We sell joint parts from a catalogue to robotics labs and small robot builders, who add their own motor.
We need a sealed, hollow-shaft strain wave (harmonic drive) gear reducer of size 14, and expect to make 3,000 a year.

1. Ratio 30:1 with the small flange held and the large flange turning.
2. Output torque of 4 N m rated, 9 N m at start and stop, and 17 N m momentary. Input speed of 3,500 rpm average and 8,500 rpm peak.
3. It is the joint's only bearing. It must carry 1,000 N sideways together with 74 N m of tilt, and 77 N of belt pull at the tip of the input shaft.
4. Large flange: eight M3 clearance holes evenly spaced on a 64 mm circle; pilots of 74, 70 and 36 mm.
5. Small flange: a 36 mm pilot and M3 threads on a 44 mm circle, at eight of twelve even places, with every third place left free.
6. Measured from the end of the small pilot, the large flange's two seats lie at 20 and 40.5 mm and the shaft's tip at 52.5 mm.
7. Input shaft: 20 mm h7 outside, with a clear 14 mm bore for cables. At its tip, three radial M3 holes and three axial M2 holes on a 17 mm circle.
8. No heavier than 650 g, because it rides on the arm.
9. Backlash of 30 arcseconds at most, and 7,000 hours of life at 4 N m and 2,000 rpm input.
10. Delivered greased, for dry indoor use in any position, without leaks.
11. Factory cost of no more than €250. We are a precision machine shop: hobs must be stock types, our grinders do only round and flat work, and assembly is by hand at a bench.

**Design reasoning**

**What the loads ask**

The momentary peak sets the strength: 17 N m at a tooth radius of about 18 mm is 17/0.018 = 940 N. Fatigue is set by the wave, which bends the thin gear twice in every input turn, up to 8,500 rpm. The input needs only 17/30 = 0.57 N m plus losses. The tilt of 74 N m governs the main bearing.

**A hat, because of the hole**

The flexible gear can be a cup, closed inward, or a hat, whose diaphragm runs outward. Between a 20 mm shaft and a 34 mm barrel bore a cup has 7 mm of radius for its flexing diaphragm, its screwed hub and the shaft's bearing. That bearing alone is 32 mm across. The hat moves the diaphragm outside the barrel, where it gets 8.3 mm of free width, and its flange is clamped between the main bearing and the input cover.

**Teeth for a stock hob**

Each input turn shifts the flexspline by two teeth, so 30:1 needs 60 teeth against 62. Module 0.6 gives a 36 mm pitch circle and room for the 34 mm bore. Module 0.5 would leave a bore of about 28 mm, and the 32 mm shaft bearing could not pass through it at assembly.

The cost aim and the stock-hob rule exclude a special hob. A hob of module 0.6 and 25 degrees cuts the roots and lower flanks. Stock hobs are normally 20 degrees, so a maker's list must show this one before release, or the flanks must be redrawn. The teeth are 0.65 mm thinner than it leaves them at standard depth, so it needs further passes, shifted sideways. The load-carrying faces above 35.4 mm are milled. The ring gear has straight flanks, which a broach made for it can cut. The hob must also clear the hat's flange, 13.3 mm beyond the end of the full teeth, so it can be 25 mm across at most.

**How far to bend the steel**

The cam lifts the flexspline by 0.45 mm. I estimate 300 MPa of reversed stress in the bend and up to 335 MPa in the tooth roots, still to be tested. Stress rises with lift: a full module would give 335 × 0.6/0.45 = 447 MPa, and this steel bears about 400 MPa unpeened. The price is low teeth, with 0.48 mm of engagement on the long axis. On the short axis the tips pass 0.42 mm apart.

The flexspline is 42CrMo4, die forged so that the grain follows the bend, then turned thin. Once the teeth are cut, their roots and the bend are shot-peened. The wall is 0.25 mm under the teeth, 0.22 mm in the barrel and 0.18 mm at the neck. The diaphragm narrows to 0.14 mm midway. Shear at the neck under 17 N m is 17/(2π × 0.0171² × 0.00018) = 51 MPa, so bending governs, not torque.

**One row of crossed rollers**

The main bearing and its seal share 14.3 mm of length. Two radial ball rows in the 9 mm beside the seal would sit about 4.5 mm apart, and each would see 74/0.0045 = 16 kN. Crossed rollers on a 50 mm circle, with contacts at 45 degrees, act as if spread over 50 mm. Their equivalent load is 1,000 + 2 × 74/0.05 = 3,960 N, against a static rating that I estimate at 8.6 kN.

A split outer ring would be easy to fill, but its preload would then depend on the customer's screws. I keep both rings whole and feed 38 rollers through a 6 mm radial hole. A tilted roller needs 5.6 mm. A plug closes the hole and is ground together with the ring, so the track runs on across it. Both rings are 100Cr6, with only the raceway hardened, so the holes can be drilled and tapped in soft steel.

**Shaft, cam and end play**

The shaft is 42CrMo4 with the cam in one piece, an ellipse of 25.9 × 24.1 mm. Our grinders cannot follow an oval, so the journals are ground and the cam is milled true to them. A bought flexible ball bearing, 25 × 34 × 6.3 mm, runs on it.

Two 6804 bearings carry the shaft, 27.6 mm apart between centres. The belt pull loads the upper one with 77 × 42.9/27.6 = 120 N, small for a bearing rated above 2 kN.

The teeth push the wave generator along its axis with about 2 × 17/0.036 × 0.07 × tan 32° = 41 N. A wave washer under the lower bearing gives about 55 N. A harder push on the shaft moves it 0.2 mm onto a shoulder.

**Covers, joints and seals**

Both covers are 6061 aluminium, turned from bar. Together they hold about 28 cm³, so steel would add 145 g and break the mass limit. At 3,000 a year a casting die gains little, since nearly every face is a fit and needs machining anyway.

The ring gear is 42CrMo4, broached and then nitrided, because ductile iron would dent under the teeth at 17 N m. Nitriding warps it little, and our grinders could not correct its teeth. Its spigot centres it in the inner ring, and four M3 screws hold it and the rear cover. Two more M3 screws hold the input cover until the unit is mounted.

The customer's eight screws on each side carry the working torque by friction. M3 of grade 12.9 at 2 N m clamps with 2/(0.2 × 0.003) = 3,300 N. On the smaller circle eight give 8 × 3,300 × 0.15 × 0.022 = 87 N m, and tilt takes only 4 × 74/(8 × 0.044) = 840 N from the most loaded one.

Two fluororubber lip seals run on hard chrome at the shaft's ends, and one nitrile lip seal closes the main bearing. Four O-rings, squeezed by a quarter, seal the flange joints. The loading plug has no seal and relies on its close fit.

**Order at the bench**

The outer ring goes over the inner, the rollers go in, and the plug is pinned. The pin's end also clocks the flexspline and input cover, which follow with their seals. The unit is turned over. The wave generator, complete with both support bearings, slides in while the flexspline's free mouth is pinched oval. Then come the ring gear, on its dowel, and the rear cover. Its screws are tightened crosswise while the input turns, which centres the mesh. Service runs in reverse: the plug's pin drives out from below, and the plug has a puller thread.

There is no wiring in the unit. The bore's wall turns at input speed, so the customer must sleeve the cables.

**Check against the brief**

1. Ratio: met, 30:1, with the output turning against the input.
2. Torque and speed: 17, 9 and 4 N m are missed, and the speeds are to be tested. At 9 N m I estimate 390 MPa in the flexspline against about 400 MPa, which is a thin margin. If it cracks through, the arm drops, so its tooth roots and bend are shot-peened. That may warp the thin wall, and before release a fatigue test must show that the margin is then enough. At 17 N m the tooth contact pressure is high, an estimated 2,400 MPa against ductile iron, which dents at it. The ring gear is therefore nitrided steel, at a higher cost. Steel is stiffer and raises the pressure to about 2,600 MPa, but a skin of 600 HV yields at some 1,900 MPa and so bears about 1.6 × 1,900 = 3,000 MPa in contact. The flexspline's teeth are softer: with a yield of some 900 MPa they bear about 1.6 × 900 = 1,440 MPa, so they dent. Pressure falls only with the cube root of torque, to about 2,100 MPa at 9 N m and 1,600 MPa at 4 N m, which is still too much. The flexspline needs harder or flatter tooth faces, which the model doesn't have. Then a test at 17 N m, before release, must show that both gears bear it. At 8,500 rpm the seal lips see π × 0.02 × 8,500/60 = 8.9 m/s.
3. Tilt and side load: to be tested, with an estimated static factor of 8.6/3.96 = 2.2. Belt pull: met.
4. Large flange: met, with eight 3.5 mm holes on a 64 mm circle and pilots of 74, 70 and 36 mm, but a 3 mm blend at the foot of the 36 mm pilot leaves only 2.2 mm of it straight, so the customer's bore needs a chamfer.
5. Small flange: met, with a 36 mm pilot and eight free M3 threads on a 44 mm circle, but the threads start 11.5 mm below the mounting face, so it takes long screws.
6. Axial positions: met, at 20, 40.5 and 52.5 mm.
7. Shaft: met, at 19.99 mm once chromed (h7 allows 19.979 to 20), with a 14 mm bore and all six holes. The M2 holes leave only about 0.5 mm of wall on each side, so they suit light parts.
8. Mass: met, at an estimated 555 g.
9. Backlash: to be tested. It depends on measuring and matching cams and splines by hand. Life: missed until the flexspline's teeth bear 4 N m, then to be tested. I estimate 8,100 hours for the wave bearing.
10. Sealing: to be tested on each unit. The loading plug, with 0.005 mm of play and no seal, is the likeliest place for grease to seep. If it does, it needs a sealant or an O-ring, which isn't in the model yet. Grease: the teeth get it at assembly, but the fill for the main and wave bearings has still to be set.
11. Cost: not costed, so quotes must be summed against the €250 before release. The hob must still be found in a stock list. Bar-turned covers and stock shaft bearings serve the cost aim. The ring gear's own broach and hardened steel, the shot-peening, the hand-fitted plug and the milled tooth faces work against it.

design.py (build123d, millimetres) builds the pieces and their assembly, and ends with product, the parts list, where each made piece names the folder of its shop programs. Its other words: bodies: what moves as one, the first standing still; joins: how the copies of a body hold; joints: a tree, each at 0 in the pose drawn; flexible: thin and springy; couples: gears, screws, belts and cables; order: each copy with the way it comes from, and how far; show: about six seconds of the product at work; stands: false if it is held, hung or bolted down; mounted: what a wall, door or bench holds; bends: pressed aside as the other moves; part_of: the larger machine; yearly: how many are made in a year; spec: the ratings, loads, sizes and flows of such a product; turn: leaves its place by turning.

FILE: design.py
"""Size 14 sealed hollow-shaft strain wave reducer with a hat flexspline, ratio 30."""

import math

from build123d import *


# ---- Fits and edges
PILOT_PLAY = 0.005  # off the male diameter of each pilot, which is ground to match its measured bore: the cam is rigid on the shaft
PRESS = 0.01  # on a bearing seat (k5)
EDGE = 0.3
LEAD_IN = 0.5
SMALL_EDGE, EDGE_BREAK = 0.2, 0.1
ROOT_R = 0.5  # inside corners of hardened pieces
DRILL_POINT = 118
M3, M3_PITCH, M3_CLEAR = 3, 0.5, 3.5
M2, M2_PITCH = 2, 0.4
COUNTERBORE_D = 6

# ---- Bought parts
SUPPORT_ID, SUPPORT_OD, SUPPORT_W = 20, 32, 7  # ISO 15 ball bearing 6804, clearance C3
SUPPORT_INNER_OD, SUPPORT_SHIELD_ID, SUPPORT_OUTER_ID = 23.8, 24.2, 28.4
SUPPORT_PCD, SUPPORT_BALL_D = (SUPPORT_ID + SUPPORT_OD) / 2, 3.5
TRACK_PLAY = 0.01  # between a ball and its track
SEAL_OD, SEAL_W = 30, 4.5  # lip seal 20 x 30 x 4.5
SEAL_NOTCHES, NOTCH_PCD, NOTCH_L, NOTCH_W, NOTCH_DEPTH, SEAL_TURN = 8, 26.3, 1.4, 0.9, 0.5, 33  # in its outer face
MAIN_SEAL_OD, MAIN_SEAL_W = 58, 5  # lip seal 49 x 58 x 5
SEAL_PRESS, LIP_GRIP = 0.2, 0.2  # the case's interference is that of ISO 6194
# The washer gives about 55 N, more than the wave generator's thrust at the momentary peak. Its bore clears the bearing's inner ring.
# It is split, and springs out against the wall of its pocket
WASHER_ID, WASHER_OD, WASHER_T, WASHER_H, WASHER_FREE_H, WASHER_WAVES, WASHER_SPLIT = 26, 30, 0.4, 0.8, 1.3, 4, 6
# Bore and cord. Each O-ring is stretched 1 to 2% onto the inner wall of its groove, and stays there either way up
FLANGE_ORING, SPLINE_ORING, REAR_ORING = (55, 1.2), (38, 0.6), (37, 0.6)
SQUEEZE = 0.25
COVER_SCREW_L, SPLINE_SCREW_L = 8, 12
PIN_D, PIN_L, PIN_PCD = 3, 16, 63  # ISO 2338; it holds the loading plug, and its end clocks flexspline and input cover
PIN_SEAT_DEPTH, PIN_VENT_D = 12.5, 2.5  # it stops on a step, and is driven out from below
DOWEL_D, DOWEL_L, DOWEL_ANGLE = 2.5, 12, 15  # ISO 2338; it clocks circular spline and rear cover
DOWEL_SEAT_DEPTH, DOWEL_DRILL_D, DOWEL_DRILL_DEPTH = 4, 2, 5
PIN_PLAY, PIN_END_GAP = 0.1, 0.5  # in the holes that a pin only clocks

# ---- Gear: each input turn moves the flexspline back by two teeth
RATIO = 30
FLEX_TEETH = 2 * RATIO
RING_TEETH = FLEX_TEETH + 2
MODULE, PRESSURE_ANGLE = 0.6, 25
THINNING = 0.65  # off the flexspline's teeth: wide roots share the bending
WAVE = 0.45  # the cam's lift; a full module would tire the flexspline at this coarse pitch
ENGAGEMENT = 0.48  # low teeth: their working depth on the major axis
FLEX_CLEARANCE, RING_CLEARANCE = 0.22, 0.15  # at the roots; the barrel bends as a cone, whose wide end uses up 0.09
TOOTH_ROOT_R, TOOTH_TIP_R = 0.25, 0.1
FACE_D, FACE_R, CREST_W = 35.4, 3, 0.24  # above this circle each flank leans back in a flat arc, the face, which carries the load
CROWN = 0.03  # each face falls away in an arc from the plane of the balls, by this at the mouth, where the cone is widest
# The ring's straight flanks bear on the faces within about 20 degrees of the major axis. Its full tip rounds keep tip off tip.
RING_SPACE_TIP, RING_SPACE_ROOT, RING_TIP_R = 0.87, 0.14, 0.6
FLEX_ROOT_D = MODULE * (FLEX_TEETH - 2.5)
FLEX_TIP_D = FLEX_ROOT_D + 2 * (ENGAGEMENT + FLEX_CLEARANCE)
RING_TIP_D = FLEX_TIP_D + 2 * (WAVE - ENGAGEMENT)
RING_PILOT_D = RING_TIP_D - 0.1  # the bore before the broach sizes the tips
RING_ROOT_D = FLEX_TIP_D + 2 * (WAVE + RING_CLEARANCE)

# ---- Large flange: size 14 pattern, 8 holes for M3 on a 64 circle, pilots 74, 70 and 36
FLANGE_PCD, FLANGE_HOLES, COVER_SCREWS = 64, 8, 2
FLANGE_ANGLES = [(k + 0.5) * 360 / FLANGE_HOLES for k in range(FLANGE_HOLES)]
COVER_SCREW_ANGLES = [k * 360 / COVER_SCREWS for k in range(COVER_SCREWS)]
FLANGE_GROOVE_ID, FLANGE_GROOVE_OD, FLANGE_GROOVE_DEPTH = 55.5, 58.7, (1 - SQUEEZE) * FLANGE_ORING[1]

# ---- Small flange: size 14 pattern, 8 M3 on a 44 circle; the unit's own screws take the other 4 of 12 places
REAR_PCD, REAR_PLACES = 44, 12
REAR_ANGLES = [k * 360 / REAR_PLACES for k in range(REAR_PLACES)]
SPLINE_SCREW_ANGLES = REAR_ANGLES[::3]

# ---- Input cover
COVER_D, COVER_RIM_H = 74, 9
BOSS_D, BOSS_H, BOSS_BLEND = 36, 5.5, 3
COVER_COUNTERBORE = 2.3
COVER_PLATE = 4
WEB_ID, WEB_T = 26, 0.8  # shoulder between seal and bearing in both covers
HUB_END_D, HUB_H, HUB_ANGLE = 33.4, 2.8, 30  # conical hub inside the flexspline's bend: it seats the bearing's whole width
HUB_D = HUB_END_D + 2 * HUB_H * math.tan(math.radians(HUB_ANGLE))
SEAT_D = SUPPORT_OD + 0.005  # H6: the upper outer ring lies on its shoulder, the lower one slides under the wave washer's push

# ---- Rear cover (the output cover, if the large flange is the one held)
REAR_D = 54
REAR_BOSS_H, REAR_PLATE, REAR_RIM_H, REAR_BLEND = 7.5, 5.5, 8, 0.5
REAR_COUNTERBORE = 3.3
REAR_GROOVE_ID, REAR_GROOVE_OD = 37.6, 39.6
END_FLOAT = 0.2  # a push on the shaft brings the lower bearing onto a shoulder before the washer is flat

# ---- Circular spline
SPLINE_D, SPLINE_W, SPIGOT_D, SPIGOT_H = 50, 6, 38.6, 2.5
SPLINE_GLAND = (1 - SQUEEZE) * SPLINE_ORING[1]  # depth of the O-ring's groove at each of its two joint faces

# ---- Crossed roller bearing
OUTER_D, OUTER_W = 70, 14.3
OUTER_BORE = 50
OUTER_RECESS_D, OUTER_RECESS_H = 54.5, 0.3  # leaves the diaphragm free to flex
INNER_D, INNER_BORE, INNER_W, INNER_PROUD = 49, 38, 14.5, 1
INNER_MOUTH = 1  # chamfer that clears the flexspline's bend
SOCKET_DEPTH = SPIGOT_H + 0.5  # takes the spline's spigot
REBATE_D = 40.2  # at the socket's mouth; with the spigot as its inner wall it is the O-ring's groove
ROLLER_PCD, ROLLER_D, ROLLER_L, ROLLERS = 50, 4, 3.9, 38
RACE_H = 9  # roller circle above the outer ring's lower face
RACE_HALF = ROLLER_D / math.sqrt(2)  # half the diagonal of the square raceway: no play, and rollers 0.002 over size preload it
RELIEF_W = 1.1  # wheel run-out and grease channel at the root of each vee
THREAD_DEPTH, THREAD_DRILL_DEPTH = 5, 6.5  # M3 in both rings
# The plug is lapped into its hole, pinned, and ground with the ring, so that the raceway runs on through it
PLUG_D, PLUG_PLAY, PLUG_ANGLE, PLUG_SUNK = 6, 0.005, 90, 0.2
PLUG_SEAT_PCD, PLUG_HEAD_D = 68, 7  # its head stops in a countersink, which begins on this circle
PLUG_SLOT_W, PLUG_SLOT_DEPTH = 1, 0.4  # a blade clocks it
PULLER_DEPTH, PULLER_DRILL_DEPTH = 2, 2.8  # M2, to carry it and to draw it

# ---- Flexspline
FLEX_FLANGE_T, FLEX_FLANGE_ID = 2.2, 54
TOOTH_L, TOOTH_RUNOUT, TOOTH_LEAD_IN = 7.5, 2, 0.3
# Thin and wide on purpose. The wave reverses 300 MPa in the bend and 280 to 335 in the tooth roots; the steel bears about 400 unpeened.
BARREL_WALL, NECK_WALL, NECK_L = 0.22, 0.18, 2
DIAPHRAGM_MID, DIAPHRAGM_EDGE = 0.14, 0.21
BEND_R, FLANGE_BLEND = 1.2, 0.5
MOUTH_LEAD_IN, MOUTH_LEAD_L = 0.1, 1.5  # a long cone: it thins the rim where the wave bends it most
MOUTH_GAP = 0.5  # between the open end and the rear cover

# ---- Wave bearing
WAVE_ID, WAVE_OD, WAVE_W = 25, 34, 6.3
WAVE_RING_T, BALL_D, BALLS = 0.9, 3.175, 23  # 1/8 inch balls
BALL_PCD = (WAVE_ID + WAVE_OD) / 2
CAGE_T, CAGE_BACK, CAGE_FINGER, POCKET_PLAY = 1.2, 2.7, 0.8, 0.1

# ---- Hollow shaft
CHROME = 0.025  # hard chrome on both ends, where the seals' lips run
SHAFT_D, SHAFT_BORE, SHAFT_L = SUPPORT_ID - 0.01 - 2 * CHROME, 14, 52.5  # 20 h7 once plated, 14 H7
SHAFT_HOLES, CROSS_HOLE_DROP, CROSS_COUNTERSINK, END_HOLE_PCD, END_COUNTERSINK = 3, 2.5, 3.4, 17, 2.3
CROSS_HOLE_ANGLES = [k * 360 / SHAFT_HOLES for k in range(SHAFT_HOLES)]
END_HOLE_ANGLES = [a + 180 / SHAFT_HOLES for a in CROSS_HOLE_ANGLES]
END_THREAD_DEPTH, END_DRILL_DEPTH = 4, 5.5
SHAFT_TURN = 132
RING_TURN = ((RING_TEETH - FLEX_TEETH) * SHAFT_TURN + 180) % 360 / RING_TEETH  # there the ring's spaces meet the flexspline's teeth
JOURNAL_D = SUPPORT_ID + PRESS
WAIST_D, SHOULDER_D, SHOULDER_W = 23, 27, 1.5
CAM_LEAD_D, CAM_LEAD_ANGLE = WAVE_ID - 0.4, 30  # the lobes begin in a cone, on which the round bearing starts
COLLAR_W, COLLAR_FLANGE_W, COLLAR_BORE = 1, 0.8, 20.05

# ---- Heights in the stack
SPLINE_Z = REAR_BOSS_H + REAR_PLATE
INNER_Z = SPLINE_Z + SPLINE_W
OUTER_Z = INNER_Z + INNER_PROUD
RACE_Z = OUTER_Z + RACE_H
FLANGE_Z = OUTER_Z + OUTER_W
COVER_Z = FLANGE_Z + FLEX_FLANGE_T
BOSS_TOP_Z = COVER_Z + COVER_PLATE + BOSS_H
FLEX_Z = SPLINE_Z + MOUTH_GAP
FLEX_L = FLANGE_Z - FLEX_Z + DIAPHRAGM_EDGE
WASHER_Z = SEAL_W + WEB_T
LOWER_BEARING_Z = WASHER_Z + WASHER_H
STOP_Z = LOWER_BEARING_Z - END_FLOAT
COLLAR_Z = LOWER_BEARING_Z + SUPPORT_W
CAM_Z = COLLAR_Z + COLLAR_W
BALL_Z = CAM_Z + WAVE_W / 2
UPPER_BEARING_Z = BOSS_TOP_Z - SEAL_W - WEB_T - SUPPORT_W
PIN_Z = FLANGE_Z - PIN_SEAT_DEPTH
DOWEL_Z = INNER_Z + DOWEL_SEAT_DEPTH - DOWEL_L
PIN_POCKET, DOWEL_POCKET = PIN_Z + PIN_L - COVER_Z + PIN_END_GAP, SPLINE_Z - DOWEL_Z + PIN_END_GAP  # blind holes in the covers


def polar(d, angle):
    """The point at that angle on a circle of diameter d."""
    return d / 2 * math.cos(math.radians(angle)), d / 2 * math.sin(math.radians(angle))


def bolt_circle(d, angles, z=0):
    return [(*polar(d, a), z) for a in angles]


def half_section(*corners):
    """Sketch of a turned piece, from (diameter, height) corners."""
    with BuildSketch(Plane.XZ) as sketch:
        with BuildLine():
            Polyline(*[(d / 2, z) for d, z in corners], close=True)
        make_face()
    return sketch.sketch


def rims(builder, *corners):
    """The circular edges about the axis at those (diameter, height) corners."""
    circles = builder.edges().filter_by(GeomType.CIRCLE)
    return [e for e in circles if any(abs(e.radius - d / 2) + (e.arc_center - Vector(0, 0, z)).length < 1e-4 for d, z in corners)]


def chamfered_hole(d, depth):
    """Cutter for a plain hole down from z = 0, with its edge broken."""
    with BuildPart() as hole:
        revolve(half_section((0, 0), (d + 2 * SMALL_EDGE, 0), (d, -SMALL_EDGE), (d, -depth), (0, -depth)), Axis.Z)
    return hole.part


def point_length(d):
    return d / 2 / math.tan(math.radians(DRILL_POINT / 2))


def blind_hole(d, depth):
    """Cutter for a drilled hole down from z = 0, with its edge broken and the drill's point."""
    with BuildPart() as hole:
        revolve(half_section((0, 0), (d + 2 * SMALL_EDGE, 0), (d, -SMALL_EDGE), (d, -depth), (0, -depth - point_length(d))), Axis.Z)
    return hole.part


def stepped_hole(d, depth, core, drill_depth):
    """Cutter for a blind hole down from z = 0 that is drilled to the core's size, then tapped or reamed to d."""
    with BuildPart() as hole:
        revolve(half_section((0, 0), (d, 0), (d, -depth), (core, -depth), (core, -drill_depth),
                             (0, -drill_depth - point_length(core))), Axis.Z)
    return hole.part


def tapped_hole(d, pitch, thread_depth, drill_depth):
    return stepped_hole(d, thread_depth, d - pitch, drill_depth)


def flank(d):
    """Degrees from the middle of a flexspline tooth to its involute at diameter d."""
    alpha = math.radians(PRESSURE_ANGLE)
    at = math.acos(MODULE * FLEX_TEETH * math.cos(alpha) / d)
    thickness = math.pi / 2 - THINNING / MODULE
    return math.degrees(thickness / FLEX_TEETH + math.tan(alpha) - alpha - math.tan(at) + at)


def space_section(relief):
    """Sketch of one tooth space of the flexspline: round roots, involute flanks, arched faces set back by the relief, and round tips."""
    pitch, eased = 360 / FLEX_TEETH, math.degrees(2 * relief / FACE_D)
    middle_d, crest_d, open_d, lap = (FLEX_ROOT_D + FACE_D) / 2, FLEX_TIP_D + 0.01, FLEX_TIP_D + 0.4, pitch / 60
    side = [(FLEX_ROOT_D, flank(FLEX_ROOT_D)), (middle_d, flank(middle_d)),
            (FACE_D, flank(FACE_D) - eased), (crest_d, math.degrees(CREST_W / crest_d) - eased)]
    near, far = [polar(d, angle) for d, angle in side], [polar(d, pitch - angle) for d, angle in side]
    with BuildSketch() as section:
        with BuildLine():
            ThreePointArc(*near[:-1])
            ThreePointArc(*far[:-1])
            RadiusArc(near[-2], near[-1], FACE_R)
            RadiusArc(far[-1], far[-2], FACE_R)
            Line(near[0], far[0])
            Polyline(near[-1], polar(crest_d, -lap), polar(open_d, -lap), polar(open_d, pitch + lap), polar(crest_d, pitch + lap), far[-1])
        make_face()
        for corners, radius in (((near[0], far[0]), TOOTH_ROOT_R), ((near[-1], far[-1]), TOOTH_TIP_R)):
            fillet([section.vertices().sort_by_distance(corner)[0] for corner in corners], radius)
    return section.sketch


def flex_space():
    """Cutter for one tooth space of the flexspline: crowned from the mouth to the plane of the balls, straight behind it."""
    balls = BALL_Z - FLEX_Z
    with BuildPart() as space:
        for z in (-LEAD_IN, balls / 2, balls):
            with BuildSketch(Plane.XY.offset(z)):
                add(space_section(CROWN * (1 - z / balls) ** 2))
        loft()
        extrude(space.faces().sort_by(Axis.Z)[-1], TOOTH_L + TOOTH_RUNOUT - balls)
    return space.part


def ring_bore():
    """Sketch of the circular spline's toothed bore: straight flanks and rounded tips."""
    tip, root = math.sqrt(RING_TIP_D**2 - RING_SPACE_TIP**2) / 2, RING_ROOT_D / 2
    wide, narrow, pitch = RING_SPACE_TIP / 2, RING_SPACE_ROOT / 2, 360 / RING_TEETH
    space = [Vector(tip, -wide), Vector(root, -narrow), Vector(root, narrow), Vector(tip, wide), Vector(tip, -wide).rotate(Axis.Z, pitch)]
    with BuildSketch() as bore:
        with BuildLine():
            for k in range(RING_TEETH):
                Polyline(*[corner.rotate(Axis.Z, RING_TURN + k * pitch) for corner in space])
        make_face()
        fillet(bore.vertices().sort_by_distance((0, 0, 0))[:2 * RING_TEETH], RING_TIP_R)
    return bore.sketch


def make_input_cover():
    """Origin on the face that clamps the flexspline."""
    skirt, top = COVER_PLATE - COVER_RIM_H, COVER_PLATE + BOSS_H
    seal_floor, seat_floor = top - SEAL_W, top - SEAL_W - WEB_T
    with BuildPart() as cover:
        revolve(half_section(
            (SEAL_OD, top), (BOSS_D, top), (BOSS_D, COVER_PLATE), (COVER_D, COVER_PLATE), (COVER_D, skirt),
            (OUTER_D, skirt), (OUTER_D, 0), (HUB_D, 0), (HUB_END_D, -HUB_H), (SEAT_D, -HUB_H),
            (SEAT_D, seat_floor), (WEB_ID, seat_floor), (WEB_ID, seal_floor), (SEAL_OD, seal_floor)), Axis.Z)
        fillet(rims(cover, (BOSS_D, COVER_PLATE)), BOSS_BLEND)
        chamfer(rims(cover, (BOSS_D, top), (COVER_D, COVER_PLATE), (COVER_D, skirt), (SEAT_D, -HUB_H), (SEAL_OD, top)), EDGE)
        chamfer(rims(cover, (OUTER_D, skirt)), LEAD_IN)
        with BuildSketch():  # O-ring groove
            Circle(FLANGE_GROOVE_OD / 2)
            Circle(FLANGE_GROOVE_ID / 2, mode=Mode.SUBTRACT)
        extrude(amount=FLANGE_GROOVE_DEPTH, mode=Mode.SUBTRACT)
        with Locations(*bolt_circle(FLANGE_PCD, FLANGE_ANGLES, COVER_PLATE)):
            add(chamfered_hole(M3_CLEAR, COVER_PLATE), mode=Mode.SUBTRACT)
        with Locations(*bolt_circle(FLANGE_PCD, COVER_SCREW_ANGLES, COVER_PLATE)):
            Hole(M3_CLEAR / 2)
            add(chamfered_hole(COUNTERBORE_D, COVER_COUNTERBORE), mode=Mode.SUBTRACT)
        with Locations(polar(PIN_PCD, PLUG_ANGLE)):
            add(blind_hole(PIN_D + PIN_PLAY, PIN_POCKET), rotation=(180, 0, 0), mode=Mode.SUBTRACT)
    return cover.part


def make_rear_cover():
    """Origin on the end of the boss."""
    top = REAR_BOSS_H + REAR_RIM_H
    with BuildPart() as cover:
        revolve(half_section(
            (SEAL_OD, 0), (BOSS_D, 0), (BOSS_D, REAR_BOSS_H), (REAR_D, REAR_BOSS_H), (REAR_D, top), (SPLINE_D, top),
            (SPLINE_D, SPLINE_Z), (SEAT_D, SPLINE_Z), (SEAT_D, STOP_Z), (WASHER_OD, STOP_Z), (WASHER_OD, WASHER_Z),
            (WEB_ID, WASHER_Z), (WEB_ID, SEAL_W), (SEAL_OD, SEAL_W)), Axis.Z)
        fillet(rims(cover, (BOSS_D, REAR_BOSS_H)), REAR_BLEND)
        chamfer(rims(cover, (SEAL_OD, 0), (BOSS_D, 0), (REAR_D, REAR_BOSS_H), (REAR_D, top), (SPLINE_D, top), (SEAT_D, SPLINE_Z)), EDGE)
        chamfer(rims(cover, (WASHER_OD, STOP_Z)), EDGE_BREAK)
        with BuildSketch(Plane.XY.offset(SPLINE_Z)):  # O-ring groove
            Circle(REAR_GROOVE_OD / 2)
            Circle(REAR_GROOVE_ID / 2, mode=Mode.SUBTRACT)
        extrude(amount=-SPLINE_GLAND, mode=Mode.SUBTRACT)
        with Locations(*bolt_circle(REAR_PCD, REAR_ANGLES, REAR_BOSS_H)):
            add(chamfered_hole(M3_CLEAR, REAR_PLATE), rotation=(180, 0, 0), mode=Mode.SUBTRACT)
        with Locations(*bolt_circle(REAR_PCD, SPLINE_SCREW_ANGLES, REAR_BOSS_H)):
            Cylinder(COUNTERBORE_D / 2, REAR_COUNTERBORE, align=(Align.CENTER, Align.CENTER, Align.MIN), mode=Mode.SUBTRACT)
        with Locations(*bolt_circle(REAR_PCD, [DOWEL_ANGLE], SPLINE_Z)):
            add(blind_hole(DOWEL_D + PIN_PLAY, DOWEL_POCKET), mode=Mode.SUBTRACT)
    return cover.part


def make_circular_spline():
    """Origin on the face toward the rear cover."""
    outside, spigot, top = SPLINE_D - PILOT_PLAY, SPIGOT_D - PILOT_PLAY, SPLINE_W + SPIGOT_H
    with BuildPart() as spline:
        revolve(half_section((RING_PILOT_D, 0), (outside, 0), (outside, SPLINE_W), (spigot, SPLINE_W), (spigot, top), (RING_PILOT_D, top)), Axis.Z)
        chamfer(rims(spline, (outside, 0), (outside, SPLINE_W), (spigot, top)), EDGE)
        chamfer(rims(spline, (RING_PILOT_D, 0), (RING_PILOT_D, top)), TOOTH_LEAD_IN)
        with Locations(*bolt_circle(REAR_PCD, REAR_ANGLES, SPLINE_W)):
            Hole(M3_CLEAR / 2)
        with Locations(*bolt_circle(REAR_PCD, [DOWEL_ANGLE], SPLINE_W)):
            add(chamfered_hole(DOWEL_D + PIN_PLAY, SPLINE_W), mode=Mode.SUBTRACT)
        extrude(ring_bore(), top, mode=Mode.SUBTRACT)
    return spline.part


def flexspline_section():
    """Half section of the hat: toothed rim, barrel, thinned neck, bend, waisted diaphragm and flange."""
    bore, tip, rim, recess = WAVE_OD / 2, FLEX_TIP_D / 2, (OUTER_D - PILOT_PLAY) / 2, FLEX_FLANGE_ID / 2
    seat, top, inner_r = FLANGE_Z - FLEX_Z, COVER_Z - FLEX_Z, BEND_R - NECK_WALL
    neck = seat - inner_r
    with BuildSketch(Plane.XZ) as sketch:
        with BuildLine():
            Polyline((bore, FLEX_L - BEND_R), (bore, MOUTH_LEAD_L), (bore + MOUTH_LEAD_IN, 0), (tip - TOOTH_LEAD_IN, 0), (tip, LEAD_IN),
                     (tip, TOOTH_L), (bore + BARREL_WALL, TOOTH_L + TOOTH_RUNOUT), (bore + BARREL_WALL, neck - NECK_L),
                     (bore + NECK_WALL, neck - NECK_L / 2), (bore + NECK_WALL, neck))
            RadiusArc((bore + NECK_WALL, neck), (bore + BEND_R, seat), inner_r)
            ThreePointArc((bore + BEND_R, seat), ((bore + BEND_R + recess - FLANGE_BLEND) / 2, FLEX_L - DIAPHRAGM_MID), (recess - FLANGE_BLEND, seat))
            Polyline((recess - FLANGE_BLEND, seat), (rim - EDGE_BREAK, seat), (rim, seat + EDGE_BREAK), (rim, top - EDGE),
                     (rim - EDGE, top), (recess + EDGE, top), (recess, top - EDGE), (recess, FLEX_L + FLANGE_BLEND))
            RadiusArc((recess, FLEX_L + FLANGE_BLEND), (recess - FLANGE_BLEND, FLEX_L), FLANGE_BLEND)
            Line((recess - FLANGE_BLEND, FLEX_L), (bore + BEND_R, FLEX_L))
            RadiusArc((bore + BEND_R, FLEX_L), (bore, FLEX_L - BEND_R), -BEND_R)
        make_face()
    return sketch.sketch


def make_flexspline():
    """Origin at the open end."""
    # The wave bearing bends it out by WAVE into full mesh at two places; it is drawn round, as made
    with BuildPart() as flexspline:
        revolve(flexspline_section(), Axis.Z)
        with Locations(*bolt_circle(FLANGE_PCD, FLANGE_ANGLES + COVER_SCREW_ANGLES, COVER_Z - FLEX_Z)):
            Hole(M3_CLEAR / 2)
        with Locations(*bolt_circle(PIN_PCD, [PLUG_ANGLE], COVER_Z - FLEX_Z)):
            Hole((PIN_D + PIN_PLAY) / 2)
        with PolarLocations(0, FLEX_TEETH, 180 / FLEX_TEETH):
            add(flex_space(), mode=Mode.SUBTRACT)
    return flexspline.part


def raceway(face_d, z, side):
    """Corners of a 90 degree raceway with its relief, from below to above; side is 1 in the outer ring, -1 in the inner."""
    root_d = ROLLER_PCD + side * 2 * RACE_HALF
    relief_d, mouth = root_d - side * RELIEF_W, abs(root_d - face_d) / 2
    return [(face_d, z - mouth), (relief_d, z - RELIEF_W / 2), (root_d, z - RELIEF_W / 2),
            (root_d, z + RELIEF_W / 2), (relief_d, z + RELIEF_W / 2), (face_d, z + mouth)]


def make_outer_ring():
    """Origin on the mounting face, at the seal's side."""
    outside = OUTER_D - PILOT_PLAY
    with BuildPart() as ring:
        revolve(half_section(
            (outside, OUTER_W), (outside, 0), (MAIN_SEAL_OD, 0), (MAIN_SEAL_OD, MAIN_SEAL_W), (OUTER_BORE, MAIN_SEAL_W),
            *raceway(OUTER_BORE, RACE_H, 1), (OUTER_BORE, OUTER_W - OUTER_RECESS_H),
            (OUTER_RECESS_D - 2 * OUTER_RECESS_H, OUTER_W - OUTER_RECESS_H), (OUTER_RECESS_D, OUTER_W)), Axis.Z)
        chamfer(rims(ring, (outside, 0), (outside, OUTER_W), (MAIN_SEAL_OD, 0), (OUTER_BORE, MAIN_SEAL_W)), EDGE)
        fillet(rims(ring, (MAIN_SEAL_OD, MAIN_SEAL_W)), ROOT_R)
        with BuildSketch(Plane.XY.offset(OUTER_W)):  # O-ring groove
            Circle(FLANGE_GROOVE_OD / 2)
            Circle(FLANGE_GROOVE_ID / 2, mode=Mode.SUBTRACT)
        extrude(amount=-FLANGE_GROOVE_DEPTH, mode=Mode.SUBTRACT)
        with Locations(*bolt_circle(FLANGE_PCD, FLANGE_ANGLES, OUTER_W)):
            Hole(M3_CLEAR / 2)
        with Locations(*bolt_circle(FLANGE_PCD, COVER_SCREW_ANGLES, OUTER_W)):
            add(tapped_hole(M3, M3_PITCH, THREAD_DEPTH, THREAD_DRILL_DEPTH), mode=Mode.SUBTRACT)
        with Locations(Plane((*polar(OUTER_D, PLUG_ANGLE), RACE_H), z_dir=(*polar(2, PLUG_ANGLE), 0))):  # the rollers go in here
            CounterSinkHole(PLUG_D / 2, (PLUG_D + OUTER_D - PLUG_SEAT_PCD) / 2, (OUTER_D - INNER_BORE) / 2, 90)
        with Locations(*bolt_circle(PIN_PCD, [PLUG_ANGLE], OUTER_W)):
            CounterBoreHole(PIN_VENT_D / 2, (PIN_D - PRESS) / 2, PIN_SEAT_DEPTH)
    return ring.part


def make_inner_ring():
    """Origin on the face that carries the circular spline."""
    with BuildPart() as ring:
        revolve(half_section(
            (INNER_BORE, INNER_W), (INNER_BORE, SOCKET_DEPTH), (SPIGOT_D, SOCKET_DEPTH), (SPIGOT_D, SPLINE_GLAND),
            (REBATE_D, SPLINE_GLAND), (REBATE_D, 0), (INNER_D, 0), *raceway(INNER_D, RACE_Z - INNER_Z, -1), (INNER_D, INNER_W)), Axis.Z)
        chamfer(rims(ring, (INNER_D, 0), (INNER_D, INNER_W)), EDGE)
        chamfer(rims(ring, (SPIGOT_D, SPLINE_GLAND)), EDGE_BREAK)
        chamfer(rims(ring, (INNER_BORE, INNER_W)), INNER_MOUTH)
        with Locations(*bolt_circle(REAR_PCD, REAR_ANGLES)):
            add(tapped_hole(M3, M3_PITCH, THREAD_DEPTH, THREAD_DRILL_DEPTH), rotation=(180, 0, 0), mode=Mode.SUBTRACT)
        with Locations(polar(REAR_PCD, DOWEL_ANGLE)):
            add(stepped_hole(DOWEL_D - PRESS, DOWEL_SEAT_DEPTH, DOWEL_DRILL_D, DOWEL_DRILL_DEPTH), rotation=(180, 0, 0), mode=Mode.SUBTRACT)
    return ring.part


def make_loading_plug():
    """Lies along x; the origin is the centre of the roller circle."""
    tip, seat, end, shank = OUTER_BORE / 2, PLUG_SEAT_PCD / 2, OUTER_D / 2 - PLUG_SUNK, (PLUG_D - PLUG_PLAY) / 2
    with BuildPart() as plug:
        with BuildSketch():
            Polygon((tip, 0), (end, 0), (end, PLUG_HEAD_D / 2), (seat + (PLUG_HEAD_D - PLUG_D) / 2, PLUG_HEAD_D / 2),
                    (seat - PLUG_PLAY / 2, shank), (tip + EDGE_BREAK, shank), (tip, shank - EDGE_BREAK), align=None)
        revolve(axis=Axis.X)
        revolve(half_section((0, -PLUG_D), (OUTER_BORE, -PLUG_D), *raceway(OUTER_BORE, 0, 1), (OUTER_BORE, PLUG_D), (0, PLUG_D)), Axis.Z, mode=Mode.SUBTRACT)
        with Locations((PIN_PCD / 2, 0, 0)):
            Hole(PIN_D / 2)  # ground to size: the m6 pin has no play in it
        with Locations(Plane.YZ.offset(end)):
            add(tapped_hole(M2, M2_PITCH, PULLER_DEPTH, PULLER_DRILL_DEPTH), mode=Mode.SUBTRACT)
            Box(2 * PLUG_HEAD_D, PLUG_SLOT_W, 2 * PLUG_SLOT_DEPTH, mode=Mode.SUBTRACT)
    return plug.part


def make_hollow_shaft():
    """Origin at the rear end; the cam's major axis lies along x."""
    shoulder, journal_end = CAM_Z + WAVE_W, UPPER_BEARING_Z + SUPPORT_W
    with BuildPart() as shaft:
        revolve(half_section(
            (SHAFT_BORE, 0), (SHAFT_D, 0), (SHAFT_D, LOWER_BEARING_Z - LEAD_IN), (JOURNAL_D, LOWER_BEARING_Z), (JOURNAL_D, shoulder),
            (SHOULDER_D, shoulder), (SHOULDER_D, shoulder + SHOULDER_W), (WAIST_D, shoulder + SHOULDER_W), (WAIST_D, UPPER_BEARING_Z),
            (JOURNAL_D, UPPER_BEARING_Z), (JOURNAL_D, journal_end), (SHAFT_D, journal_end + LEAD_IN), (SHAFT_D, SHAFT_L),
            (SHAFT_BORE, SHAFT_L)), Axis.Z)
        chamfer(rims(shaft, (SHAFT_D, 0), (SHAFT_BORE, 0), (SHAFT_D, SHAFT_L), (SHAFT_BORE, SHAFT_L), (SHOULDER_D, shoulder + SHOULDER_W)), EDGE)
        fillet(rims(shaft, (WAIST_D, shoulder + SHOULDER_W)), ROOT_R)
        with BuildSketch(Plane.XY.offset(CAM_Z)):
            Ellipse(WAVE_ID / 2 + WAVE, WAVE_ID / 2 - WAVE)
            Circle(JOURNAL_D / 2, mode=Mode.SUBTRACT)
        extrude(amount=WAVE_W)
        lead_h = (SHOULDER_D - CAM_LEAD_D) / 2 / math.tan(math.radians(CAM_LEAD_ANGLE))
        revolve(half_section((CAM_LEAD_D, CAM_Z), (SHOULDER_D, CAM_Z), (SHOULDER_D, CAM_Z + lead_h)), Axis.Z, mode=Mode.SUBTRACT)
        with Locations(*[Plane((*polar(SUPPORT_ID, a), SHAFT_L - CROSS_HOLE_DROP), z_dir=(*polar(2, a), 0)) for a in CROSS_HOLE_ANGLES]):
            CounterSinkHole(M3 / 2, CROSS_COUNTERSINK / 2, SHAFT_BORE / 2, 90)
        with Locations(*bolt_circle(END_HOLE_PCD, END_HOLE_ANGLES, SHAFT_L)):
            add(tapped_hole(M2, M2_PITCH, END_THREAD_DEPTH, END_DRILL_DEPTH), mode=Mode.SUBTRACT)
            CounterSinkHole((M2 - M2_PITCH) / 2, END_COUNTERSINK / 2, END_THREAD_DEPTH, 90)
    return shaft.part


def make_collar():
    """Its hub bears on the support bearing's inner ring, its flange keeps the wave bearing on the cam."""
    hub = COLLAR_W - COLLAR_FLANGE_W
    with BuildPart() as collar:
        revolve(half_section((COLLAR_BORE, 0), (WAIST_D, 0), (WAIST_D, hub), (SHOULDER_D, hub), (SHOULDER_D, COLLAR_W), (COLLAR_BORE, COLLAR_W)), Axis.Z)
        chamfer(rims(collar, (COLLAR_BORE, COLLAR_W)), EDGE)
    return collar.part


def oval_ring(bore):
    """A ring of the wave bearing, oval as the cam holds it; origin in the plane of the balls."""
    with BuildPart() as ring:
        with BuildSketch():
            Ellipse(bore / 2 + WAVE_RING_T + WAVE, bore / 2 + WAVE_RING_T - WAVE)
            Ellipse(bore / 2 + WAVE, bore / 2 - WAVE, mode=Mode.SUBTRACT)
        extrude(amount=WAVE_W / 2, both=True)
        chamfer(ring.edges().filter_by(GeomType.ELLIPSE), SMALL_EDGE)
        with BuildSketch(Plane.XZ):  # ball track
            with Locations((BALL_PCD / 2 + WAVE, 0)):
                Circle(BALL_D / 2 + TRACK_PLAY)
        sweep(path=Edge.make_ellipse(BALL_PCD / 2 + WAVE, BALL_PCD / 2 - WAVE), mode=Mode.SUBTRACT)
    return ring.part


def make_wave_bearing_inner():
    return oval_ring(WAVE_ID)


def make_wave_bearing_outer():
    return oval_ring(WAVE_OD - 2 * WAVE_RING_T)


def ball_centres():
    return [(polar(BALL_PCD + 2 * WAVE, k * 360 / BALLS)[0], polar(BALL_PCD - 2 * WAVE, k * 360 / BALLS)[1], 0) for k in range(BALLS)]


def make_wave_bearing_ball():
    with BuildPart() as ball:
        Sphere(BALL_D / 2)
    return ball.part


def make_wave_bearing_cage():
    """A crown cage, its back toward the diaphragm."""
    with BuildPart() as cage:
        revolve(half_section((BALL_PCD - CAGE_T, -CAGE_FINGER), (BALL_PCD + CAGE_T, -CAGE_FINGER),
                             (BALL_PCD + CAGE_T, CAGE_BACK), (BALL_PCD - CAGE_T, CAGE_BACK)), Axis.Z)
        with BuildSketch(*[Plane(centre, z_dir=centre) for centre in ball_centres()]):
            Circle((BALL_D + POCKET_PLAY) / 2)
        extrude(amount=CAGE_T, both=True, mode=Mode.SUBTRACT)
    return cage.part


def make_support_bearing_inner():
    with BuildPart() as ring:
        revolve(half_section((SUPPORT_ID, 0), (SUPPORT_INNER_OD, 0), (SUPPORT_INNER_OD, SUPPORT_W), (SUPPORT_ID, SUPPORT_W)), Axis.Z)
        chamfer(rims(ring, (SUPPORT_ID, 0), (SUPPORT_ID, SUPPORT_W)), EDGE)
        with Locations((0, 0, SUPPORT_W / 2)):
            Torus(SUPPORT_PCD / 2, SUPPORT_BALL_D / 2 + TRACK_PLAY, mode=Mode.SUBTRACT)
    return ring.part


def make_support_bearing_outer():
    """The outer ring with its two shields, and the row of balls as one ring."""
    shield_t = 0.4
    with BuildPart() as ring:
        revolve(half_section((SUPPORT_OUTER_ID, 0), (SUPPORT_OD, 0), (SUPPORT_OD, SUPPORT_W), (SUPPORT_OUTER_ID, SUPPORT_W)), Axis.Z)
        chamfer(rims(ring, (SUPPORT_OD, 0), (SUPPORT_OD, SUPPORT_W)), EDGE)
        with BuildSketch(Plane.XY.offset(EDGE), Plane.XY.offset(SUPPORT_W - EDGE - shield_t)):
            Circle(SUPPORT_OUTER_ID / 2)
            Circle(SUPPORT_SHIELD_ID / 2, mode=Mode.SUBTRACT)
        extrude(amount=shield_t)
        with Locations((0, 0, SUPPORT_W / 2)):
            Torus(SUPPORT_PCD / 2, SUPPORT_BALL_D / 2)
    return ring.part


def make_roller():
    with BuildPart() as roller:
        Cylinder(ROLLER_D / 2, ROLLER_L)
        chamfer(roller.edges().filter_by(GeomType.CIRCLE), SMALL_EDGE)
    return roller.part


def parallel_pin(d, length):
    with BuildPart() as pin:
        Cylinder(d / 2, length, align=(Align.CENTER, Align.CENTER, Align.MIN))
        chamfer(pin.edges().filter_by(GeomType.CIRCLE), SMALL_EDGE)
    return pin.part


def make_plug_pin():
    return parallel_pin(PIN_D, PIN_L)


def make_spline_dowel():
    return parallel_pin(DOWEL_D, DOWEL_L)


def lip_seal(shaft_d, bore_d, width):
    """A double-lip seal; its outer face, with a sunk band and the dust lip's groove, is at z = 0, and it opens downward."""
    outside, lip = bore_d + SEAL_PRESS, shaft_d - LIP_GRIP
    band_id, band_od, band_depth, back = shaft_d + 4.6, bore_d - 2, 0.2, 1.4
    with BuildPart() as seal:
        revolve(half_section(
            (outside, -width), (outside, 0), (band_od, 0), (band_od, -band_depth), (band_id, -band_depth), (band_id, 0),  # case
            (shaft_d + 3, 0), (shaft_d + 2.2, -0.8), (lip, -0.2), (lip, -0.5), (shaft_d + 1.2, -back),  # dust lip
            (shaft_d + 1.2, -width / 2), (lip, 1.2 - width), (shaft_d + 1.2, 0.5 - width), (shaft_d + 3.6, 0.5 - width),  # main lip
            (shaft_d + 3.6, 1.8 - width), (shaft_d + 2.6, -width / 2), (shaft_d + 3, -back), (band_od, -back), (band_od, -width)), Axis.Z)
        chamfer(rims(seal, (outside, 0), (outside, -width)), EDGE)
    return seal.part


def make_shaft_seal():
    with BuildPart() as seal:
        add(lip_seal(SUPPORT_ID, SEAL_OD, SEAL_W))
        with BuildSketch():
            with PolarLocations(NOTCH_PCD / 2, SEAL_NOTCHES):
                Rectangle(NOTCH_L, NOTCH_W)
        extrude(amount=-NOTCH_DEPTH, mode=Mode.SUBTRACT)
    return seal.part


def make_main_seal():
    return lip_seal(INNER_D, MAIN_SEAL_OD, MAIN_SEAL_W)


def o_ring(wall_d, cord):
    """Drawn as stretched onto the inner wall of its groove."""
    with BuildPart() as ring:
        Torus((wall_d + cord) / 2, cord / 2)
    return ring.part


def make_flange_o_ring():
    return o_ring(FLANGE_GROOVE_ID, FLANGE_ORING[1])


def make_spline_o_ring():
    return o_ring(SPIGOT_D, SPLINE_ORING[1])


def make_rear_o_ring():
    return o_ring(REAR_GROOVE_ID, REAR_ORING[1])


def make_wave_washer():
    """Drawn at its fitted height, standing on z = 0; the split lies in a trough."""
    mean_d, rise, sections = (WASHER_ID + WASHER_OD) / 2, (WASHER_H - WASHER_T) / 2, 12 * WASHER_WAVES
    with BuildPart() as washer:
        for k in range(sections + 1):
            angle = WASHER_SPLIT / 2 + (360 - WASHER_SPLIT) * k / sections
            z = WASHER_H / 2 - rise * math.cos(2 * math.pi * WASHER_WAVES * k / sections)
            with BuildSketch(Plane((*polar(mean_d, angle), z), x_dir=(*polar(2, angle), 0), z_dir=(*polar(2, angle + 90), 0))):
                Rectangle((WASHER_OD - WASHER_ID) / 2, WASHER_T)
        loft()
    return washer.part


def make_cover_screw():
    """ISO 7380 M3."""
    head_d, head_h, rim_h, crown_d, key, socket_depth = 5.7, 1.65, 0.25, 2.6, 2, 1.1
    with BuildPart() as screw:
        with BuildSketch(Plane.XZ):
            with BuildLine():
                Polyline((crown_d / 2, head_h), (0, head_h), (0, -COVER_SCREW_L), (M3 / 2, -COVER_SCREW_L), (M3 / 2, 0), (head_d / 2, 0), (head_d / 2, rim_h))
                RadiusArc((crown_d / 2, head_h), (head_d / 2, rim_h), M3)
            make_face()
        revolve(axis=Axis.Z)
        chamfer(rims(screw, (M3, -COVER_SCREW_L)), EDGE)
        with BuildSketch(Plane.XY.offset(head_h)):
            RegularPolygon(key / 2, 6, major_radius=False)
        extrude(amount=-socket_depth, mode=Mode.SUBTRACT)
    return screw.part


def make_spline_screw():
    """ISO 4762 M3."""
    head_d, head_h, key, socket_depth = 5.5, 3, 2.5, 1.65
    with BuildPart() as screw:
        revolve(half_section((0, -SPLINE_SCREW_L), (M3, -SPLINE_SCREW_L), (M3, 0), (head_d, 0), (head_d, head_h), (0, head_h)), Axis.Z)
        chamfer(rims(screw, (M3, -SPLINE_SCREW_L), (head_d, head_h)), EDGE)
        with BuildSketch(Plane.XY.offset(head_h)):
            RegularPolygon(key / 2, 6, major_radius=False)
        extrude(amount=-socket_depth, mode=Mode.SUBTRACT)
    return screw.part

# Each roller's angle from the loading hole, in the order in which they go in: the far side fills first.
ROLLER_STEPS = sorted(range(1 - ROLLERS // 2, ROLLERS // 2 + 1), key=abs, reverse=True)
ROLLER_ANGLES = [k * 360 / ROLLERS for k in ROLLER_STEPS]

if __name__ == "__main__":
    over = Rot(180, 0, 0)
    on_cam = Location((0, 0, BALL_Z), (0, 0, SHAFT_TURN))
    roller_places = [Rot(0, 0, PLUG_ANGLE + angle) * Location((ROLLER_PCD / 2, 0, RACE_Z), (0, 45 if k % 2 else -45, 0))
                     for k, angle in zip(ROLLER_STEPS, ROLLER_ANGLES)]
    roller, ball, shaft_seal = make_roller(), make_wave_bearing_ball(), make_shaft_seal()
    flange_o_ring = make_flange_o_ring()
    support_inner, support_outer = make_support_bearing_inner(), make_support_bearing_outer()
    cover_screw, spline_screw = make_cover_screw(), make_spline_screw()
    assembly = Compound(children=[
        Location((0, 0, 0)) * make_rear_cover(),  # Rear cover-1
        Location((0, 0, SPLINE_Z)) * make_circular_spline(),  # Circular spline-1
        Location((0, 0, INNER_Z)) * make_inner_ring(),  # Inner ring-1
        *[place * roller for place in roller_places],  # Roller
        Location((0, 0, OUTER_Z)) * make_outer_ring(),  # Outer ring-1
        Location((0, 0, RACE_Z), (0, 0, PLUG_ANGLE)) * make_loading_plug(),  # Loading plug-1
        Location((*polar(PIN_PCD, PLUG_ANGLE), PIN_Z)) * make_plug_pin(),  # Plug pin-1
        Location((*polar(REAR_PCD, DOWEL_ANGLE), DOWEL_Z)) * make_spline_dowel(),  # Spline dowel-1
        Location((0, 0, FLEX_Z)) * make_flexspline(),  # Flexspline-1
        Location((0, 0, COVER_Z)) * make_input_cover(),  # Input cover-1
        Location((0, 0, 0), (0, 0, SHAFT_TURN)) * make_hollow_shaft(),  # Hollow shaft-1
        Location((0, 0, COLLAR_Z)) * make_collar(),  # Collar-1
        on_cam * make_wave_bearing_inner(),  # Wave bearing inner-1
        on_cam * make_wave_bearing_outer(),  # Wave bearing outer-1
        on_cam * make_wave_bearing_cage(),  # Wave bearing cage-1
        *[on_cam * Location(centre) * ball for centre in ball_centres()],  # Wave bearing ball
        *[Location((0, 0, z)) * support_inner for z in (LOWER_BEARING_Z, UPPER_BEARING_Z)],  # Support bearing inner
        *[Location((0, 0, z)) * support_outer for z in (LOWER_BEARING_Z, UPPER_BEARING_Z)],  # Support bearing outer
        Location((0, 0, WASHER_Z)) * make_wave_washer(),  # Wave washer-1
        Location((0, 0, 0)) * over * shaft_seal,  # Shaft seal-1
        Location((0, 0, BOSS_TOP_Z), (0, 0, SEAL_TURN)) * shaft_seal,  # Shaft seal-2
        Location((0, 0, OUTER_Z)) * over * make_main_seal(),  # Main seal-1
        Location((0, 0, FLANGE_Z - FLANGE_GROOVE_DEPTH / 2)) * flange_o_ring,  # Flange O-ring-1
        Location((0, 0, COVER_Z + FLANGE_GROOVE_DEPTH / 2)) * flange_o_ring,  # Flange O-ring-2
        Location((0, 0, INNER_Z + SPLINE_GLAND / 2)) * make_spline_o_ring(),  # Spline O-ring-1
        Location((0, 0, SPLINE_Z - SPLINE_GLAND / 2)) * make_rear_o_ring(),  # Rear O-ring-1
        *[Location(at) * cover_screw for at in bolt_circle(FLANGE_PCD, COVER_SCREW_ANGLES, COVER_Z + COVER_PLATE - COVER_COUNTERBORE)],  # Cover screw
        *[Location(at) * over * spline_screw for at in bolt_circle(REAR_PCD, SPLINE_SCREW_ANGLES, REAR_BOSS_H + REAR_COUNTERBORE)],  # Spline screw
    ])


def copies(name, count):
    return [f"{name}-{k + 1}" for k in range(count)]


def m3_threads(pcd, angles, mouth, end):
    return [{"male": False, "d": M3, "pitch": M3_PITCH, "from": [x, y, mouth], "to": [x, y, end]} for x, y, _ in bolt_circle(pcd, angles)]


UP, DOWN, PLUG_WAY = [0, 0, 1], [0, 0, -1], [*polar(2, PLUG_ANGLE), 0]
WAVE_BEARING = f"flexible ball bearing {WAVE_ID} x {WAVE_OD} x {WAVE_W}"
ON_CAM = ["Wave bearing inner-1", "Wave bearing outer-1", "Wave bearing cage-1", *copies("Wave bearing ball", BALLS)]

product = {
    "name": "Size 14 hollow-shaft strain wave reducer, 30:1",
    "yearly": 3000,
    "pieces": {
        "Input cover": {"folder": "input_cover", "material": "aluminium 6061-T6", "finish": "anodised aluminium"},
        "Rear cover": {"folder": "rear_cover", "material": "aluminium 6061-T6", "finish": "anodised aluminium"},
        "Flexspline": {"folder": "flexspline", "material": "alloy steel 42CrMo4", "finish": "steel", "flexible": True},  # tooth roots and bend shot-peened
        "Circular spline": {"folder": "circular_spline", "material": "alloy steel 42CrMo4", "finish": "steel"},  # nitrided after broaching
        "Outer ring": {"folder": "outer_ring", "material": "bearing steel 100Cr6", "finish": "steel",
                       "threads": m3_threads(FLANGE_PCD, COVER_SCREW_ANGLES, OUTER_W, OUTER_W - THREAD_DEPTH)},
        "Inner ring": {"folder": "inner_ring", "material": "bearing steel 100Cr6", "finish": "steel",
                       "threads": m3_threads(REAR_PCD, REAR_ANGLES, 0, THREAD_DEPTH)},
        "Loading plug": {"folder": "loading_plug", "material": "bearing steel 100Cr6", "finish": "steel"},
        "Hollow shaft": {"folder": "hollow_shaft", "material": "alloy steel 42CrMo4", "finish": "steel"},
        "Collar": {"folder": "collar", "material": "steel C45", "finish": "steel"},
        "Roller": {"bought": f"cylindrical bearing roller {ROLLER_D} x {ROLLER_L}, hardened and ground, in grades of 0.001 from -0.005 to +0.005",
                   "material": "bearing steel 100Cr6", "finish": "steel", "grams": 0.38},
        "Plug pin": {"bought": f"ISO2338 {PIN_D}x{PIN_L}"},
        "Spline dowel": {"bought": f"ISO2338 {DOWEL_D}x{DOWEL_L}"},
        "Wave bearing inner": {"bought": WAVE_BEARING, "material": "bearing steel 100Cr6", "finish": "steel", "grams": 3.4},
        "Wave bearing outer": {"bought": WAVE_BEARING, "material": "bearing steel 100Cr6", "finish": "steel", "grams": 4.4},
        "Wave bearing cage": {"bought": WAVE_BEARING, "material": "PA6-GF30", "finish": "#a8632c plastic", "grams": 0.3},
        "Wave bearing ball": {"bought": WAVE_BEARING, "material": "bearing steel 100Cr6", "finish": "chrome", "grams": 0.13},
        "Support bearing inner": {"bought": "BEARING 6804", "grams": 6},
        "Support bearing outer": {"bought": "BEARING 6804", "grams": 12},
        "Wave washer": {"bought": f"split bearing preload wave washer {WASHER_ID} x {WASHER_OD} x {WASHER_T}, {WASHER_WAVES} waves, free height {WASHER_FREE_H}",
                        "material": "spring steel", "finish": "blackened steel", "grams": 0.55, "flexible": True},
        "Shaft seal": {"bought": f"rotary shaft lip seal TC {SUPPORT_ID} x {SEAL_OD} x {SEAL_W} FKM", "material": "rubber FKM", "finish": "#553638 rubber", "grams": 3.5},
        "Main seal": {"bought": f"rotary shaft lip seal TC {INNER_D} x {MAIN_SEAL_OD} x {MAIN_SEAL_W} NBR", "material": "rubber NBR", "finish": "black rubber", "grams": 7},
        "Flange O-ring": {"bought": "ORING {}x{}".format(*FLANGE_ORING), "material": "rubber NBR"},
        "Spline O-ring": {"bought": "ORING {}x{}".format(*SPLINE_ORING), "material": "rubber NBR"},
        "Rear O-ring": {"bought": "ORING {}x{}".format(*REAR_ORING), "material": "rubber NBR"},
        "Cover screw": {"bought": f"ISO7380 M3x{COVER_SCREW_L}", "finish": "stainless steel"},
        "Spline screw": {"bought": f"ISO4762 M3x{SPLINE_SCREW_L}"},
    },
    # The circular spline's side is held; the large flange is the output and turns against the input.
    "bodies": {
        "base": ["Rear cover-1", "Circular spline-1", "Inner ring-1"],
        "output": ["Outer ring-1", "Loading plug-1", "Plug pin-1", "Flexspline-1", "Input cover-1", "Support bearing outer-2",
                   "Shaft seal-2", "Main seal-1", *copies("Flange O-ring", 2), *copies("Cover screw", COVER_SCREWS)],
        "input": ["Hollow shaft-1", "Collar-1", *copies("Support bearing inner", 2), *ON_CAM],
    },
    "joins": [
        ["Support bearing inner-1", "Hollow shaft-1", "press"],
        ["Support bearing inner-2", "Hollow shaft-1", "press"],
        ["Plug pin-1", "Outer ring-1", "press"],
        ["Spline dowel-1", "Inner ring-1", "press"],
        ["Main seal-1", "Outer ring-1", "press"],
        ["Shaft seal-1", "Rear cover-1", "press"],
        ["Shaft seal-2", "Input cover-1", "press"],
    ],
    "joints": [
        {"name": "input", "type": "hinge", "on": "base", "moves": "input", "at": [0, 0, LOWER_BEARING_Z + SUPPORT_W / 2], "axis": UP},
        {"name": "output", "type": "hinge", "on": "base", "moves": "output", "at": [0, 0, RACE_Z], "axis": UP},
    ],
    # The oval bearing presses the flexspline into the circular spline at two places, and it walks backward round that ring.
    "couples": [{"follows": "output", "drive": "input", "ratio": (FLEX_TEETH - RING_TEETH) / FLEX_TEETH,
                 "between": ["Flexspline-1", "Wave bearing outer-1"]}],
    "bends": [["Flexspline-1", "Wave bearing outer-1"]],
    "order": [
        {"put": ["Inner ring-1"]},
        {"put": ["Spline dowel-1"], "from": DOWN, "travel": 8},
        {"put": ["Outer ring-1"], "from": UP, "travel": 20},
        # The raceways are measured, and the grade of roller is taken that is 0.002 larger than their gap.
        *[{"put": [name], "from": PLUG_WAY, "travel": 16, **({"turn": {"at": [0, 0, RACE_Z], "axis": UP, "angle": -angle}} if angle else {})}
          for name, angle in zip(copies("Roller", ROLLERS), ROLLER_ANGLES)],
        {"put": ["Loading plug-1"], "from": PLUG_WAY, "travel": 15},  # the one that was ground with this ring, its slot level
        {"put": ["Plug pin-1"], "from": UP, "travel": 16},
        {"put": ["Main seal-1"], "from": DOWN, "travel": 20},
        {"put": ["Flange O-ring-1"], "from": UP, "travel": 25},
        # The flexspline is clocked, centred and clamped before anything pushes on it. All teeth are greased.
        {"put": ["Flexspline-1"], "from": UP, "travel": 40},
        {"group": "input cover", "steps": [
            {"put": ["Input cover-1"]},
            {"put": ["Shaft seal-2"], "from": UP, "travel": 8},
            {"put": ["Flange O-ring-2"], "from": DOWN, "travel": 10}]},
        {"put": ["@input cover"], "from": UP, "travel": 55},
        {"put": copies("Cover screw", COVER_SCREWS), "from": UP, "travel": 70},  # 1 N m, with thread locker
        # The unit is turned over and rests on the input cover: what follows goes in from above, and its weight keeps it there.
        # Cam and splines are measured and matched, which sets the backlash.
        {"group": "wave generator", "steps": [
            {"put": ["Hollow shaft-1"]},
            {"put": ON_CAM, "from": DOWN, "travel": 25},
            {"put": ["Collar-1"], "from": DOWN, "travel": 18},  # picked by width, to leave the end float within 0.05
            {"put": ["Support bearing inner-1", "Support bearing outer-1"], "from": DOWN, "travel": 16},
            {"put": ["Support bearing inner-2", "Support bearing outer-2"], "from": UP, "travel": 24}]},
        # The flexspline's mouth stands free and is pinched oval. A thin sleeve keeps each seal's lips off the shaft's edges and holes.
        {"put": ["@wave generator"], "from": DOWN, "travel": 60},
        {"group": "circular spline", "steps": [
            {"put": ["Circular spline-1"]},
            {"put": ["Spline O-ring-1"], "from": UP, "travel": 6}]},
        {"put": ["@circular spline"], "from": DOWN, "travel": 90},  # onto the dowel; the inner ring turns until both zones mesh
        {"group": "rear cover", "steps": [
            {"put": ["Rear cover-1"]},
            {"put": ["Shaft seal-1"], "from": DOWN, "travel": 8},
            {"put": ["Wave washer-1"], "from": UP, "travel": 14},
            {"put": ["Rear O-ring-1"], "from": UP, "travel": 6}]},
        {"put": ["@rear cover"], "from": DOWN, "travel": 110},
        # 1.2 N m with thread locker, crosswise in three stages while the input turns at 100 rpm, which centres the mesh
        {"put": copies("Spline screw", len(SPLINE_SCREW_ANGLES)), "from": DOWN, "travel": 130},
    ],
    "show": [
        {"move": {"input": 360}, "seconds": 1.5},
        {"move": {"input": 90 * RATIO}, "seconds": 2.5},
        {"move": {"input": 0}, "seconds": 2.5},
    ],
    "stands": False,
    "mounted": ["Rear cover-1"],  # the host's eight screws pass through it and the spline into the inner ring
    "part_of": "robot joint",
    "spec": {
        "size": [COVER_D, COVER_D, SHAFT_L],
        "grams": 555,
        "mates": [["Input cover-1", f"PCD {FLANGE_PCD}"], ["Rear cover-1", f"PCD {REAR_PCD}"]],
        "loads": [
            {"joint": "output", "newton_metres": 17},  # momentary peak at this ratio; 4 rated, 9 at start and stop
            {"on": "Outer ring-1", "newtons": 1000, "way": [1, 0, 0], "at": [0, 0, RACE_Z + 74]},  # 74 N m of tilt
            {"on": "Hollow shaft-1", "newtons": 77, "way": [1, 0, 0], "at": [0, 0, SHAFT_L]},  # belt pull
        ],
    },
}
